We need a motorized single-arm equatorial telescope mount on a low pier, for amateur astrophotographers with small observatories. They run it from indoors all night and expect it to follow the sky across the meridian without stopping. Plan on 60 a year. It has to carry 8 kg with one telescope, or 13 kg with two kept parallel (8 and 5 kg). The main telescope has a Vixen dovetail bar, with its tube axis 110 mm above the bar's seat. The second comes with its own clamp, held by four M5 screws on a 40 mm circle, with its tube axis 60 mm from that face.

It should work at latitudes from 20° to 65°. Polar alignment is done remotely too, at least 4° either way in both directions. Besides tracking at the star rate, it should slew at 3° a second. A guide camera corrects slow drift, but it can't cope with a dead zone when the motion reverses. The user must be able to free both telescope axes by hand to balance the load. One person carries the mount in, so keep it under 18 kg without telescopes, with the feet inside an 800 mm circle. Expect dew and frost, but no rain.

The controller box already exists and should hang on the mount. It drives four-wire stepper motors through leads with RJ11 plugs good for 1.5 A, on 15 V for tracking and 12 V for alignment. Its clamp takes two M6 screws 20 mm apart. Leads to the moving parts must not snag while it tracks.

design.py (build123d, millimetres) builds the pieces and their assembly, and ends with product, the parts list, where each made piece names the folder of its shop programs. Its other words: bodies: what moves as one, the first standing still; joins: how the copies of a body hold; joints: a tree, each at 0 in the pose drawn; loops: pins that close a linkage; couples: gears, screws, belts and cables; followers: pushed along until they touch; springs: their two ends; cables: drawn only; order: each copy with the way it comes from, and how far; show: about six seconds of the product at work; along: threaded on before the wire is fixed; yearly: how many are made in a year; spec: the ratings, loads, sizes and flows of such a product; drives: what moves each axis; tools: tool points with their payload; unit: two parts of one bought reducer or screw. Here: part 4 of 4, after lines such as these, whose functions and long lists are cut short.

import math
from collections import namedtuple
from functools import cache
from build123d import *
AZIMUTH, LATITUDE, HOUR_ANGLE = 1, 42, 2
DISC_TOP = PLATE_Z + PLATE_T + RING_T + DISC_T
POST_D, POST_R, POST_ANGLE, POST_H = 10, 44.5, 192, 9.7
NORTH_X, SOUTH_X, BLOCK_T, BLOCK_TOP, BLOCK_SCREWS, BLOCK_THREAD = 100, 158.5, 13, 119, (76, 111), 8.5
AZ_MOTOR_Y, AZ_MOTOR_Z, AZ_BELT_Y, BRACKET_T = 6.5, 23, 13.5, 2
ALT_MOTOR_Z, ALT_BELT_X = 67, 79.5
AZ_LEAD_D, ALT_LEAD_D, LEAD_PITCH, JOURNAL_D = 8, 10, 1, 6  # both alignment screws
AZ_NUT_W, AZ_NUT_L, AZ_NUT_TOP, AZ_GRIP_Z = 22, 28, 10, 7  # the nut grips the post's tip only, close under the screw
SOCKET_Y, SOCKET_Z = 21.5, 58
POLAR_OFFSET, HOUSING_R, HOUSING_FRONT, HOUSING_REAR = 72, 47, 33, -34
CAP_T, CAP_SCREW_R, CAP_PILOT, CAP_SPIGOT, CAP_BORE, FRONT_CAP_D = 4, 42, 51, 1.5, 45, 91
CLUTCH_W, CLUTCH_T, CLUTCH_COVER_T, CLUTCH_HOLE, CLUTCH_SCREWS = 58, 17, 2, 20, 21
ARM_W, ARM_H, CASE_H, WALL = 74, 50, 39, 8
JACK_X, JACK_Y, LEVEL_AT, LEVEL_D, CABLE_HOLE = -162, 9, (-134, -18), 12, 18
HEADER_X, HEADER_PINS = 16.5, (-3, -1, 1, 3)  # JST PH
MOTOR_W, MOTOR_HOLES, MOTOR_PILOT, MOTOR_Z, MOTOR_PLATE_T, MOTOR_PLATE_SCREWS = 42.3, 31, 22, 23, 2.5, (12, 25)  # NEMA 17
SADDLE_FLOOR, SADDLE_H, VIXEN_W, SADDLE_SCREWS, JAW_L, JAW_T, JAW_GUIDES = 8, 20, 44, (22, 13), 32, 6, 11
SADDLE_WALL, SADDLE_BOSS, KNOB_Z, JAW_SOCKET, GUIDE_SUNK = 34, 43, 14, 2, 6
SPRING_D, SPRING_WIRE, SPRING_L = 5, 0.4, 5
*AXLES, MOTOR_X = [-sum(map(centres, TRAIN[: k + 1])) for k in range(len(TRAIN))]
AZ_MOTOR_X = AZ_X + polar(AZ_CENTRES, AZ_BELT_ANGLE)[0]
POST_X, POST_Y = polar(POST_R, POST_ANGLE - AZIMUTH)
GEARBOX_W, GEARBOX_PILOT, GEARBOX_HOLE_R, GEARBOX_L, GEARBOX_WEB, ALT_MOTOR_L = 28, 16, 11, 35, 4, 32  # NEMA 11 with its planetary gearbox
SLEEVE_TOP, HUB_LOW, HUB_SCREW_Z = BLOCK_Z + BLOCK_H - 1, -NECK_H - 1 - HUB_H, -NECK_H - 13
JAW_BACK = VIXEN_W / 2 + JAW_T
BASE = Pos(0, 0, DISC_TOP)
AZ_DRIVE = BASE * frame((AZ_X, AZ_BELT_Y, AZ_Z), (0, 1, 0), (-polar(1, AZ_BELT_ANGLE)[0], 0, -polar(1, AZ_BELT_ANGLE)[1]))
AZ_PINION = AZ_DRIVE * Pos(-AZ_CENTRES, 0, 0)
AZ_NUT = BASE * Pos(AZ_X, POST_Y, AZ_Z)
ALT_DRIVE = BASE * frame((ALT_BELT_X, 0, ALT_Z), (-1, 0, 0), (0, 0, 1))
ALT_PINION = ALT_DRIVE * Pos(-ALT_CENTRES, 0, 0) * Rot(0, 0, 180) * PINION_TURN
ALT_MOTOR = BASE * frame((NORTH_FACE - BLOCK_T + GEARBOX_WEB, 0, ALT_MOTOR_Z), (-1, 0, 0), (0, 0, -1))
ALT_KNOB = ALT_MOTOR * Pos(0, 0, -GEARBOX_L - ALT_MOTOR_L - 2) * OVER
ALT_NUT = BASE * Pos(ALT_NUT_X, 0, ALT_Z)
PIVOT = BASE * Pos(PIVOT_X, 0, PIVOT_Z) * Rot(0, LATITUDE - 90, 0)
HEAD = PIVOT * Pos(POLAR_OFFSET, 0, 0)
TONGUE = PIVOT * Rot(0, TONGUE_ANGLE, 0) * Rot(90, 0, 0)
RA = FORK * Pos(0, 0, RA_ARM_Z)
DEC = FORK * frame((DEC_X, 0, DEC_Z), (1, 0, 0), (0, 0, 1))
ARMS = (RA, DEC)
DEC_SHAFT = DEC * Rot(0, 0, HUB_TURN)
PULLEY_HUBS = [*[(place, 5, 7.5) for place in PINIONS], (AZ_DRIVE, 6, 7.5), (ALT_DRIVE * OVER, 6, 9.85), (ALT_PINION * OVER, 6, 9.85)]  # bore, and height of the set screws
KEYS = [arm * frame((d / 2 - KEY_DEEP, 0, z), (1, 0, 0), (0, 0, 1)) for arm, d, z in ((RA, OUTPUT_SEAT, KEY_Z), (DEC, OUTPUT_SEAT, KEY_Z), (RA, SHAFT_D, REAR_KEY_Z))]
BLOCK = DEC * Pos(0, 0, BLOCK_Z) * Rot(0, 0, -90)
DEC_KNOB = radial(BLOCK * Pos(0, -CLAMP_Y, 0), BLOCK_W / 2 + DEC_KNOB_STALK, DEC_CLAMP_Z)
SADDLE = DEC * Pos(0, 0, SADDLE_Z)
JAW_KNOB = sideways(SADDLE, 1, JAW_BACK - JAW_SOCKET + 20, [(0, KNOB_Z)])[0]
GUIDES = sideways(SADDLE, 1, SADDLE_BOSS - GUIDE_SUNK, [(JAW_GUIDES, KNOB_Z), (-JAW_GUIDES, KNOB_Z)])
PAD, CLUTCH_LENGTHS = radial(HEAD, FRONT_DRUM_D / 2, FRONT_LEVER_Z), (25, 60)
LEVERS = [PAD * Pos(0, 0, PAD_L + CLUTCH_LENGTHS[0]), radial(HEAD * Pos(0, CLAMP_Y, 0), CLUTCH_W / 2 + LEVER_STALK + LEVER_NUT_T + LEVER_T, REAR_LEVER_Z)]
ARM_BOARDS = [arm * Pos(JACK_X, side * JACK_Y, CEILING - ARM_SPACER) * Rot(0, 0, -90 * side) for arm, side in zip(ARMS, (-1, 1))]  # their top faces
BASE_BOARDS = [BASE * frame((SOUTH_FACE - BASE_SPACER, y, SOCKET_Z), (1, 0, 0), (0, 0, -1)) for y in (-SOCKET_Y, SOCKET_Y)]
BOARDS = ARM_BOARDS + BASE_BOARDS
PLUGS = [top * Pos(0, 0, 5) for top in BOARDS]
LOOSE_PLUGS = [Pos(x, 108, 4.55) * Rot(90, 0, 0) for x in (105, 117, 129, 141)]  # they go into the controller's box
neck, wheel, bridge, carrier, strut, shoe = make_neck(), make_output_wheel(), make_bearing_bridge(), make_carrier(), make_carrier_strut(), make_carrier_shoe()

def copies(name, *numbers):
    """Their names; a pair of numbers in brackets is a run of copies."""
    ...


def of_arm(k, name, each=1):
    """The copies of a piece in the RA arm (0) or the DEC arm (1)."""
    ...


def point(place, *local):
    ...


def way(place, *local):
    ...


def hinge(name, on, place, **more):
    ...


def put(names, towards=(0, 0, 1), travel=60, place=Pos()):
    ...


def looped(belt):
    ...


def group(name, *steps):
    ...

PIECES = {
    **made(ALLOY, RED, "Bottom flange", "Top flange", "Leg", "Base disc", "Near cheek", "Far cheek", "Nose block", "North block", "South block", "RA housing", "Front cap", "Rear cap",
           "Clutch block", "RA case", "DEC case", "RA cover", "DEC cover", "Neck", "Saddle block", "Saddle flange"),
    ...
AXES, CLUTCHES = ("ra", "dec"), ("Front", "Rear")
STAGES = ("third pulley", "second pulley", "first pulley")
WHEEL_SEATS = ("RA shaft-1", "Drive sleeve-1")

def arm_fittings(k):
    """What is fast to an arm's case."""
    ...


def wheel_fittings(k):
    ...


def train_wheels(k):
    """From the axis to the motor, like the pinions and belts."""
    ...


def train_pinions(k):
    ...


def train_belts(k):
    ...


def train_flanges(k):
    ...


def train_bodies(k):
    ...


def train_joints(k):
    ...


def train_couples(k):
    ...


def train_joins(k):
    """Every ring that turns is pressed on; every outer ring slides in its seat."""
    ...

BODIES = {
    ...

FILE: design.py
    "altitude": [*[f"{name}-1" for name in ("RA housing", "Altitude pin", "Pin screw", "Tongue", "Tongue dowel", "Front cap", "Rear cap", "Clutch block", "Clutch cover", "Clutch pad")],
                 *[copy for name in ("Tongue screw", "Taper cup", "Clutch block screw") for copy in copies(name, 1, 2)], *copies("Cap screw", (1, 12))],
    "ra clutch": [*wheel_fittings(0), *[f"{name}-1" for name in ("RA spacer", "Neck bearing ring", "Clutch drum", "Preload shim", "Rear drum", "Shaft nut")], "Key-3", *copies("Taper cone", 1, 2), *copies("Grommet", 1, 2)],
    "front lever": ["Front clutch screw-1", "Clutch lever-1", "Lever nut-1"],
    "rear lever": ["Rear clutch screw-1", "Clutch lever-2", "Lever nut-2", "Lever sleeve-1"],
    "ra": [*arm_fittings(0), *arm_fittings(1), *copies("Blanking screw", 1, 2), *copies("Bracket screw", (1, 8)), *copies("Scope foot screw", 1, 2), *copies("Scope dowel", 1, 2), *copies("Thumb screw", (1, 3)),
           *[f"{name}-1" for name in ("Neck bearing", "Hub bearing", "Level", "Far bracket", "Near bracket", "Scope foot", "Scope ring", "Scope ring screw", "Scope cushion", "Scope plate", "Polar scope")]],
    "dec": [*wheel_fittings(1), *copies("Clutch bearing", 1, 2)],
    "dec clutch": [*[f"{name}-1" for name in ("DEC shaft", "Hub", "Hub screw", "Hub bearing ring", "Saddle flange", "End screw", "Flange screw", "Saddle block", "Saddle")], *copies("Saddle screw", (1, 4)),
                   *[copy for name in ("DEC spacer", "Clutch bearing ring", "Saddle block screw", "Jaw spring") for copy in copies(name, 1, 2)]],
    "dec knob": ["DEC clutch screw-1", "DEC knob-1", "Knob sleeve-1"],
    "saddle knob": ["Saddle knob-1", "Saddle knob stud-1"],
    "jaw": ["Jaw-1", *copies("Jaw screw", 1, 2)],
    **train_bodies(0), **train_bodies(1),
}

JOINTS = [
    hinge("azimuth", "pier", BASE, range=[-5 - AZIMUTH, 5 - AZIMUTH]),
    hinge("altitude", "azimuth", PIVOT * Rot(-90, 0, 0), range=[-13, 13]),  # with the tongue in its middle place; its three places give 15 to 70 degrees of latitude
    hinge("ra", "ra clutch", HEAD, range=[-180, 180]),
    hinge("dec", "ra", DEC, range=[-180, 180]),
    hinge("ra clutch", "altitude", HEAD, after={"front lever": 90, "rear lever": 90}, holds_by=["Clutch block-1", "Rear drum-1"]),  # both swing by hand, for balancing, while their clamps are open
    hinge("dec clutch", "dec", BLOCK, after={"dec knob": 90}, holds_by=["Saddle block-1", "Drive sleeve-1"]),
    *[hinge(name, on, place, type="screw", pitch=1, range=[0, 16 * 360], comes_out=True)  # drawn tight; they turn clear all round
      for name, on, place in (("front lever", "altitude", LEVERS[0]), ("rear lever", "altitude", LEVERS[1]), ("dec knob", "dec clutch", DEC_KNOB))],
    {"name": "azimuth nut", "type": "slide", "on": "azimuth", "moves": "azimuth nut", "at": point(AZ_NUT), "axis": [0, 1, 0], "range": [-4.6, 3.2]},
    hinge("azimuth screw", "azimuth", AZ_DRIVE), hinge("azimuth rotor", "azimuth", AZ_PINION),
    {"name": "altitude nut", "type": "slide", "on": "azimuth", "moves": "altitude nut", "at": point(ALT_NUT), "axis": [1, 0, 0], "range": [-11.7, 11.9]},
    hinge("altitude screw", "azimuth", ALT_DRIVE), hinge("altitude pinion", "azimuth", ALT_PINION), hinge("altitude rotor", "azimuth", ALT_MOTOR),
    *train_joints(0), *train_joints(1),
    {"name": "saddle knob", "type": "screw", "on": "dec clutch", "moves": "saddle knob", "at": point(JAW_KNOB), "axis": way(JAW_KNOB), "pitch": 1, "range": [-360, 18 * 360], "comes_out": True},
    {"name": "jaw", "type": "slide", "on": "dec clutch", "moves": "jaw", "at": point(JAW_KNOB), "axis": way(JAW_KNOB), "range": [-1, SADDLE_WALL - JAW_BACK]},
]

JOINS = [
    *train_joins(0), *train_joins(1),
    *[[a, b, "press"] for a, b in (
        ("Azimuth pivot-1", "Fixed plate-1"), ("Azimuth post-1", "Fixed plate-1"), *zip(copies("Pivot bush", (1, 3)), ("Base disc-1", "Near cheek-1", "Far cheek-1")),
        *zip(copies("Azimuth bearing", 1, 2), ("Near cheek-1", "Far cheek-1")), ("Altitude bearing-1", "North block-1"), ("Altitude bush-1", "South block-1"),
        ("Altitude bearing ring-1", "Altitude screw-1"), ("Tongue dowel-1", "Tongue-1"), *[(cup, "RA housing-1") for cup in copies("Taper cup", 1, 2)],
        *[(bush, "RA shaft-1") for bush in copies("Grommet", 1, 2)], ("Taper cone-1", "RA shaft-1"), ("Neck bearing ring-1", "RA shaft-1"), ("Hub bearing ring-1", "DEC shaft-1"),
        ("Clutch bearing-1", "Drive sleeve-1"), *[(dowel, "Scope foot-1") for dowel in copies("Scope dowel", 1, 2)],
        *zip(copies("Frame dowel", (1, 8)), [f"{name}-1" for name in ("Base disc", "Base disc", "North block", "North block", "South block", "South block", "North block", "South block")]))],
    *[[f"{name}-{n}", f"Socket board-{n}", "solder"] for name in ("Socket", "Motor header") for n in range(1, 5)],
    *[[f"Plug-{n}", f"Socket-{n}", "snap"] for n in range(1, 5)],
    ["Level-1", "RA cover-1", "glue"],
    *[[a, b, "glue"] for a, b in (*[(stud, "Fixed plate-1") for stud in copies("Base stud", (1, 3))], *[(screw, "Jaw-1") for screw in copies("Jaw screw", 1, 2)], ("Shaft nut-1", "RA shaft-1"),
                                   ("End screw-1", "DEC shaft-1"))],  # thread locker
]

ABOVE, BELOW, NEAR, FAR, NORTH, SOUTH = (0, 0, 1), (0, 0, -1), (0, -1, 0), (0, 1, 0), (-1, 0, 0), (1, 0, 0)


def bearing(name, *numbers):
    return copies(name, *numbers) + copies(name + " ring", *numbers)


def set_screwed(n):
    """The first screw bears on the shaft's flat."""
    return [put(f"{name} set screw-{n}", side, 8, PULLEY_HUBS[n - 1][0]) for name, side in (("Hub", (1, 0, 0)), ("Second", (0, 1, 0)))]


def board_group(n):
    return group(f"board {n}", f"Socket board-{n}", put([f"Socket-{n}", f"Motor header-{n}"], ABOVE, 10, BOARDS[n - 1]))


def arm_order(k):
    """Builds an arm with its belt train. The belts are tightened, from the slow end to the motor, before the cover goes on."""
    arm, n, axis, wheels, pinions, belts = ARMS[k], k + 1, AXES[k].upper(), train_wheels(k), train_pinions(k), train_belts(k)

    def down(names, travel=60):
        return put(names, ABOVE, travel, arm)

    def up(names, travel=60):
        return put(names, BELOW, travel, arm)

    def axle(m, wheel_side, pinion_side, *belt):
        ends = [down(bearing("Axle bearing", 6 * k + m + 4)), up(bearing("Axle bearing", 6 * k + m + 1))]
        return group(f"{axis} {STAGES[m]}", pinions[m], wheel_side(wheels[m + 1]), *map(pinion_side, belt), pinion_side(train_flanges(k)[m]), *ends)

    def carrier(m):
        return group(f"carrier {m}", f"Carrier-{m}", up(copies("Carrier strut", 2 * m - 1, 2 * m) + [f"Tension pin-{n}"] * (m % 3 == 1)))

    shaft = [up("@DEC shaft", 140), down("DEC spacer-1", 100)] * k
    inside = [down("DEC spacer-2"), down(bearing("Clutch bearing", 2))] if k else [up("RA spacer-1", 100), up("Taper cone-1", 100)]
    return [
        group(f"{axis} neck", f"Neck-{n}", down(f"Preload spring-{n}"), down(bearing(("Neck bearing", "Hub bearing")[k], 1))),
        axle(0, up, down), axle(1, down, up, belts[1]), axle(2, down, up, belts[2]), *[carrier(3 * k + m) for m in (1, 2, 3)],
        group(f"{axis} motor", [f"Drive motor-{n}", f"Drive motor shaft-{n}"], down(f"Motor plate-{n}"), down(of_arm(k, "Drive motor screw", 4)), down(pinions[-1]), *set_screwed(n)),
        group(f"{axis} wheel", WHEEL_SEATS[k], put(f"Key-{n}", ABOVE, 10, KEYS[k]), down(wheels[0]), down(bearing("Thin bearing", n)), *[up(bearing("Clutch bearing", 1))] * k),
        board_group(n),
        group(f"{axis} cover", f"{axis} cover-1", up(of_arm(k, "Long spacer", 2)), up(f"@board {n}"), up(of_arm(k, "Long board screw", 2))),
        group(f"{axis} arm", f"{axis} case-1", down(of_arm(k, "Cover dowel", 2) + of_arm(k, "Bridge dowel", 2)), up(f"@{axis} neck"), up(of_arm(k, "Neck screw", 4)), *shaft,
              down(f"@{axis} motor"), down(of_arm(k, "Motor plate screw", 4)), down(of_arm(k, "Carrier shoe", 3)), *[down(f"@{axis} {stage}") for stage in STAGES], looped(belts[3]), looped(belts[0]),
              down([f"@carrier {3 * k + m}" for m in (1, 2, 3)]), down(f"@{axis} wheel", 180), *inside, down(f"Bearing bridge-{n}"), down(of_arm(k, "Bridge screw", 3)),
              put(f"Tension screw-{n}", FAR, 20, arm), down(of_arm(k, "Carrier screw", 6)), down(f"@{axis} cover"), down(of_arm(k, "Cover screw", 6))),
    ]


def clutch_order(n, *sleeve):
    lever = group(f"lever {n}", f"{CLUTCHES[n - 1]} clutch screw-1", *[put(name, BELOW, 70, LEVERS[n - 1]) for name in (f"Clutch lever-{n}", f"Lever nut-{n}", *sleeve)])
    return [lever, put(f"@lever {n}", ABOVE, 45, LEVERS[n - 1])]


ORDER = [
    put("Bottom flange-1"), put("Controller bracket-1"), put(["Bracket knob-1", "Bracket knob stud-1"], ABOVE, 90),

    put(copies("Leg", (1, 3))), put(copies("Leg screw", (1, 6)), BELOW, 20), put("Top flange-1"), put(copies("Leg screw", (7, 12))),
    *[group(f"foot {n}", [f"Foot stud-{n}", f"Foot pad-{n}"], put(f"Foot nut-{n}")) for n in (1, 2, 3)], put([f"@foot {n}" for n in (1, 2, 3)], BELOW, 30),
    put("Fixed plate-1"), put(copies("Plate screw", (1, 3)), BELOW, 30), put(["Azimuth pivot-1", "Azimuth post-1", *copies("Base stud", (1, 3))]), put("Slip ring-1"),
    group("tongue", "Tongue-1", put("Tongue dowel-1", (-1, 0, 0), 12, TONGUE)),
    group("housing", "RA housing-1", put("@tongue", (1, 0, 0), 20, TONGUE), put(copies("Tongue screw", 1, 2), (1, 0, 0), 20, TONGUE),
          put("Taper cup-2", BELOW, 30, HEAD), put("Taper cup-1", ABOVE, 30, HEAD), put("Front cap-1", ABOVE, 20, HEAD), put(copies("Cap screw", (1, 6)), ABOVE, 20, HEAD)),
    board_group(3), board_group(4),
    group("south block", "South block-1", put(copies("Frame dowel", 5, 6), NEAR), put("Frame dowel-8", FAR), put("Altitude bush-1", SOUTH), put(bearing("Thrust bearing", 1), NORTH),
          put(copies("Short spacer", (1, 4)), NORTH), put(["@board 3", "@board 4"], NORTH), put(copies("Short board screw", (1, 4)), NORTH)),
    group("altitude belt", ["Altitude pulley-1", "Altitude pinion-1"], looped("Altitude belt-1")),  # both pulleys slide on with the belt round them
    group("altitude drive", "North block-1", put(copies("Frame dowel", 3, 4), NEAR), put("Frame dowel-7", FAR), put(bearing("Altitude bearing", 1), SOUTH),
          put(["Altitude motor-1", "Altitude motor output-1", "Altitude motor rotor-1"], SOUTH), put(copies("Altitude motor screw", 1, 2), NORTH),
          put("Altitude screw-1", SOUTH), put("Altitude nut-1", SOUTH), put("@south block", SOUTH), put("@altitude belt", NORTH), *set_screwed(5),
          *set_screwed(6), put("Altitude knob-1", SOUTH), put("Hub set screw-7", (1, 0, 0), 8, ALT_KNOB), put("Altitude cover-1", NORTH), put(copies("Altitude cover screw", 1, 2), NORTH)),
    group("azimuth screw", "Azimuth screw-1", put("Azimuth nut-1", FAR, 80), put("Spreading screw-1", FAR, 10), put("Azimuth pulley-1", FAR), *set_screwed(4), put("Azimuth spacer-1", FAR)),
    group("azimuth motor", ["Azimuth motor-1", "Azimuth motor shaft-1"], put("Azimuth motor bracket-1", FAR), put(copies("Azimuth motor screw", (1, 4)), FAR), put("Motor pinion-3", FAR), *set_screwed(3)),
    *[group(f"{side.lower()} cheek", f"{side} cheek-1", put(f"Pivot bush-{n + 1}", inward), put(bearing("Azimuth bearing", n), outward)) for n, side, inward, outward in ((1, "Near", FAR, NEAR), (2, "Far", NEAR, FAR))],
    group("base", "Base disc-1", put("Pivot bush-1", BELOW), put(copies("Frame dowel", 1, 2)), put("@near cheek"), put(copies("Disc screw", 2, 4), BELOW), put("@altitude drive", FAR), put(copies("Cheek screw", (1, 4)), NEAR),
          put("@azimuth screw", FAR), put("@azimuth motor"), put(copies("Motor bracket screw", 1, 2)), looped("Azimuth belt-1"), put("@housing", ABOVE, 120), put("Altitude pin-1", FAR, 90),
          put("Pin screw-1", ABOVE, 30, HEAD), put("@far cheek", FAR), put(copies("Cheek screw", (6, 9)), FAR), put(copies("Disc screw", 1, 3), BELOW), put("Nose block-1"), put("Cheek screw-5", NEAR), put("Cheek screw-10", FAR),
          *[put(f"{name}-{n}", side, 20) for n, side in ((1, NEAR), (2, FAR)) for name in ("Azimuth shim", "Azimuth lock nut")], put("Azimuth cover-1"), put(copies("Azimuth cover screw", 1, 2))),
    put("@base"), *[put(copies(name, (1, 3)), ABOVE, 30) for name in ("Slip washer", "Base washer", "Wave washer", "Base nut")],
    group("DEC shaft", "DEC shaft-1", put("Hub-1", ABOVE, 130, DEC), put("Hub screw-1", (1, 0, 0), 30, DEC_SHAFT)), *arm_order(0), *arm_order(1),
    put("@RA arm", ABOVE, 130, HEAD), *[put(name, BELOW, 80, HEAD) for name in ("Clutch drum-1", "Preload shim-1", "Taper cone-2")], put("Key-3", ABOVE, 10, KEYS[2]),
    *[put(name, BELOW, 40, HEAD) for name in ("Rear drum-1", "Shaft nut-1", "Rear cap-1", copies("Cap screw", (7, 12)), "Clutch block-1", "Clutch cover-1", copies("Clutch block screw", 1, 2))],
    put("Clutch pad-1", ABOVE, 40, PAD), *clutch_order(1), *clutch_order(2, "Lever sleeve-1"),
    put(["Level-1", "Plug-1", "Grommet-2"], ABOVE, 20, RA), put("Grommet-1", BELOW, 20, RA), put("Blanking screw-1", FAR, 20, RA), put("Blanking screw-2", NEAR, 20, RA),
    put("Far bracket-1", FAR, 20, RA), put(copies("Bracket screw", 1, 2), FAR, 30, RA), put("@DEC arm", NEAR, 100, RA), put(copies("Bracket screw", 3, 4), FAR, 30, RA),
    put("Near bracket-1", NEAR, 20, RA), put(copies("Bracket screw", (5, 8)), NEAR, 30, RA), put("Plug-2", ABOVE, 20, DEC), put(copies("Plug", 3, 4), SOUTH, 20),
    group("saddle block", "Saddle block-1", put("Saddle flange-1", ABOVE, 20, DEC), put(copies("Saddle block screw", 1, 2), ABOVE, 20, DEC)), put("@saddle block", ABOVE, 40, DEC),
    put("End screw-1", ABOVE, 20, DEC), put("Flange screw-1", NEAR, 25, DEC), group("DEC knob", ["DEC knob-1", "DEC clutch screw-1"], put("Knob sleeve-1", BELOW, 45, DEC_KNOB)), put("@DEC knob", ABOVE, 45, DEC_KNOB),
    put("Saddle-1", ABOVE, 20, DEC), put(copies("Saddle screw", (1, 4)), ABOVE, 30, DEC), put("Jaw-1", ABOVE, 20, DEC),
    put(copies("Jaw spring", 1, 2), FAR, 20, DEC), put(copies("Jaw screw", 1, 2), FAR, 30, DEC), put(["Saddle knob-1", "Saddle knob stud-1"], FAR, 30, DEC),
    group("scope holder", "Scope foot-1", put("Scope ring-1", NEAR, 20, RA), put(["Scope ring screw-1", *copies("Scope dowel", 1, 2)], FAR, 40, RA)), put("@scope holder", NEAR, 20, RA),
    put(copies("Scope foot screw", 1, 2), NEAR, 30, RA), put(copies("Plug", (5, 8)), FAR), put("Scope cushion-1", ABOVE, 10, RA), put("Polar scope-1", BELOW, 100, RA), put("Scope plate-1", ABOVE, 80, RA),
    put(copies("Thumb screw", (1, 3)), ABOVE, 15, RA),
]


def via(body, place, *stations):
    return [[body, point(place, *spot), way(place, *Vector(heading).normalized())] for spot, heading in stations]


def plug_end(body, place, heading):
    return via(body, place, ((0, -1.2, 15), heading))


def to_controller(k):
    """Down behind the pier to a loose plug."""
    x = LOOSE_PLUGS[k].position.X
    return via("pier", Pos(), ((122 + 6 * k, 74, 150), (-0.2, 0, -1)), ((x, 74, 28), BELOW)) + plug_end("pier", LOOSE_PLUGS[k], BELOW)


def through_ra_shaft(k):
    y = 6 * k - 3
    return (via("ra", RA, ((0, y, ARM_H + 2), BELOW)) + via("altitude", HEAD, ((0, y, HOUSING_REAR - CAP_T - CLUTCH_T - CLUTCH_COVER_T), BELOW))
            + via("azimuth", Pos(), ((212, 44 + y, 305), (-0.6, 0.5, -1)), ((160, 72 + y, 222), (-0.6, 0.1, -1))) + to_controller(k))


def motor_wires(k):
    side, back = 1 - 2 * k, MOTOR_X - MOTOR_W / 2
    return via("ra", ARM_BOARDS[k], ((HEADER_X + 8.25, 0, 2.4), SOUTH)) + via(
        "ra", ARMS[k], ((JACK_X - 7.5, 23 * side, 35), NORTH), ((JACK_X - 15, 14 * side, 32), (0, -side, -0.5)), ((JACK_X - 15.5, 2 * side, 17), (0, -0.3 * side, -1)), ((back, 0, 8), SOUTH))


def base_lead(k):
    y = (2 * k - 1) * SOCKET_Y
    return plug_end("azimuth", PLUGS[k + 2], ABOVE) + via("azimuth", BASE, ((SOUTH_X + 26, y + 2, SOCKET_Z - 20), (0, 0.3, -1)), ((160, 42 + 12 * k, -8), (-0.6, 0.5, -1))) + to_controller(k + 2)


def header_end(k):
    return via("azimuth", BASE_BOARDS[k], ((HEADER_X + 8.25, 0, 2.4), NORTH))


# The controller is a box of its own and is left out; it has no stop button, and the mount no encoders, brakes or limit switches.
# Rail 15 V, 4 A, from the controller's mains adapter, feeds its two tracking drivers. They are set to 0.55 A a phase, at which a motor stalls at 12 N m on its axis and spares the belts:
#   RA driver - white 4-core lead through the RA shaft - Socket-1 - Socket board-1 - Motor header-1 - Drive motor-1
#   DEC driver - black 4-core lead through the RA shaft - Socket-2 - Socket board-2 - Motor header-2 - Drive motor-2
# Rail 12 V, 2 A, from a second adapter, feeds the two alignment drivers (azimuth 0.8 A a phase, altitude 0.67 A):
#   azimuth driver - white lead - Socket-3 - Socket board-3 - Motor header-3 - Azimuth motor-1
#   altitude driver - black lead - Socket-4 - Socket board-4 - Motor header-4 - Altitude motor-1
# Each lead carries both phases (A+, A-, B+, B-); its plugs bear 1.5 A. Mains and fuses are in the adapters, and the drivers limit the current.
CABLES = [
    {"d": 4, "finish": "white rubber", "through": plug_end("ra", PLUGS[0], ABOVE) + via(
        "ra", RA, ((-145, -12, 82), SOUTH), ((-124, -12, 66), (1, 0, -1)), ((-103, -10, 56), SOUTH), ((-55, -6, 56), SOUTH), ((-16, -3, 70), SOUTH)) + through_ra_shaft(0)},
    {"d": 4, "finish": "black rubber", "through": plug_end("ra", PLUGS[1], ABOVE) + via("ra", RA, ((-8, 0, 88), (0.6, 0.3, -1))) + through_ra_shaft(1)},
    *[{"d": 4, "finish": finish, "through": base_lead(k)} for k, finish in enumerate(("white rubber", "black rubber"))],
    *[{"d": 2, "finish": "black rubber", "through": motor_wires(k)} for k in (0, 1)],
    {"d": 2, "finish": "black rubber", "through": via("azimuth", BASE, ((AZ_MOTOR_X + MOTOR_W / 2, -SOCKET_Y, AZ_MOTOR_Z), SOUTH), ((135, -SOCKET_Y, 20), SOUTH)) + header_end(0)},
    {"d": 2, "finish": "black rubber", "through": via("azimuth", BASE, ((143, 0, ALT_MOTOR_Z - GEARBOX_W / 2), BELOW), ((146, 11, 22), FAR)) + header_end(1)},
]

product = {
    "name": "Motorized single-arm equatorial telescope mount",
    "yearly": 60,
    "pieces": PIECES,
    "bodies": BODIES,
    "joins": JOINS,
    "joints": JOINTS,
    "loops": [
        {"between": ["azimuth nut", "pier"], "type": "slot", "at": [POST_X, POST_Y, DISC_TOP + (AZ_GRIP_Z + POST_H) / 2], "axis": [0, 0, 1], "along": [1, 0, 0]},
        {"between": ["altitude nut", "altitude"], "type": "slot", "at": point(ALT_NUT), "axis": [0, 1, 0], "along": [0, 0, 1]},
    ],
    "couples": [
        *train_couples(0), *train_couples(1),
        {"follows": "azimuth screw", "drive": "azimuth nut", "ratio": -360 / LEAD_PITCH, "between": ["Azimuth screw-1", "Azimuth nut-1"]},
        {"follows": "azimuth rotor", "drive": "azimuth screw", "between": ["Motor pinion-3", "Azimuth pulley-1"], "belt": "Azimuth belt-1"},
        {"follows": "altitude screw", "drive": "altitude nut", "ratio": 360 / LEAD_PITCH, "between": ["Altitude screw-1", "Altitude nut-1"]},
        {"follows": "altitude pinion", "drive": "altitude screw", "between": ["Altitude pinion-1", "Altitude pulley-1"], "belt": "Altitude belt-1"},
        {"follows": "altitude rotor", "drive": "altitude pinion", "ratio": 19, "between": ["Altitude motor rotor-1", "Altitude motor output-1"], "unit": True},
    ],
    "followers": [{"joint": "jaw", "between": ["Jaw-1", "Saddle knob stud-1"], "toward": 1}],
    "springs": [{"copy": f"Jaw spring-{n + 1}", "from": ["dec clutch", point(place)], "to": ["jaw", point(place, 0, 0, SPRING_L)]} for n, place in enumerate(GUIDES)],
    "drives": [
        {"joint": "azimuth", "by": ["Azimuth motor-1", "Azimuth motor shaft-1"], "rated": 14, "peak": 21, "speed": 1},  # 36/16 to 1, then 1 mm a turn at 44 mm
        {"joint": "altitude", "by": ["Altitude motor-1", "Altitude motor rotor-1"], "rated": 55, "peak": 80, "speed": 0.2},  # 19 x 30/16 to 1, then 1 mm a turn at 52 mm
        *[{"joint": axis, "by": [f"Drive motor-{k + 1}", f"Drive motor shaft-{k + 1}"], "rated": 6, "peak": 12, "speed": 3} for k, axis in enumerate(AXES)],  # 272 to 1; 0.05 N m at the set current
    ],
    "tools": [{"on": "Saddle-1", "at": point(SADDLE, 0, 0, SADDLE_FLOOR), "payload_kg": 8}],
    "cables": CABLES,
    "order": ORDER,
    "show": [{"move": {"azimuth": 3, "altitude": -6}, "seconds": 1.2}, {"move": {"ra": 90, "dec": 60}, "seconds": 2}, {"move": {"ra": -90, "dec": -120}, "seconds": 3}],
    "spec": {
        "grams": 16000, "volts": 15,
        "loads": [{"on": "Saddle-1", "newtons": 80, "way": [0, 0, -1], "at": point(SADDLE, 0, 0, SADDLE_FLOOR + 110)},  # 8 kg with one telescope, 13 kg with two, each at its tube's axis
                  {"on": "Hub-1", "newtons": 50, "way": [0, 0, -1], "at": point(DEC, 0, 0, HUB_LOW - 60)}],
        "mates": [["Motor plate-1", "NEMA 17"], ["Azimuth motor bracket-1", "NEMA 17"]],
    },
}
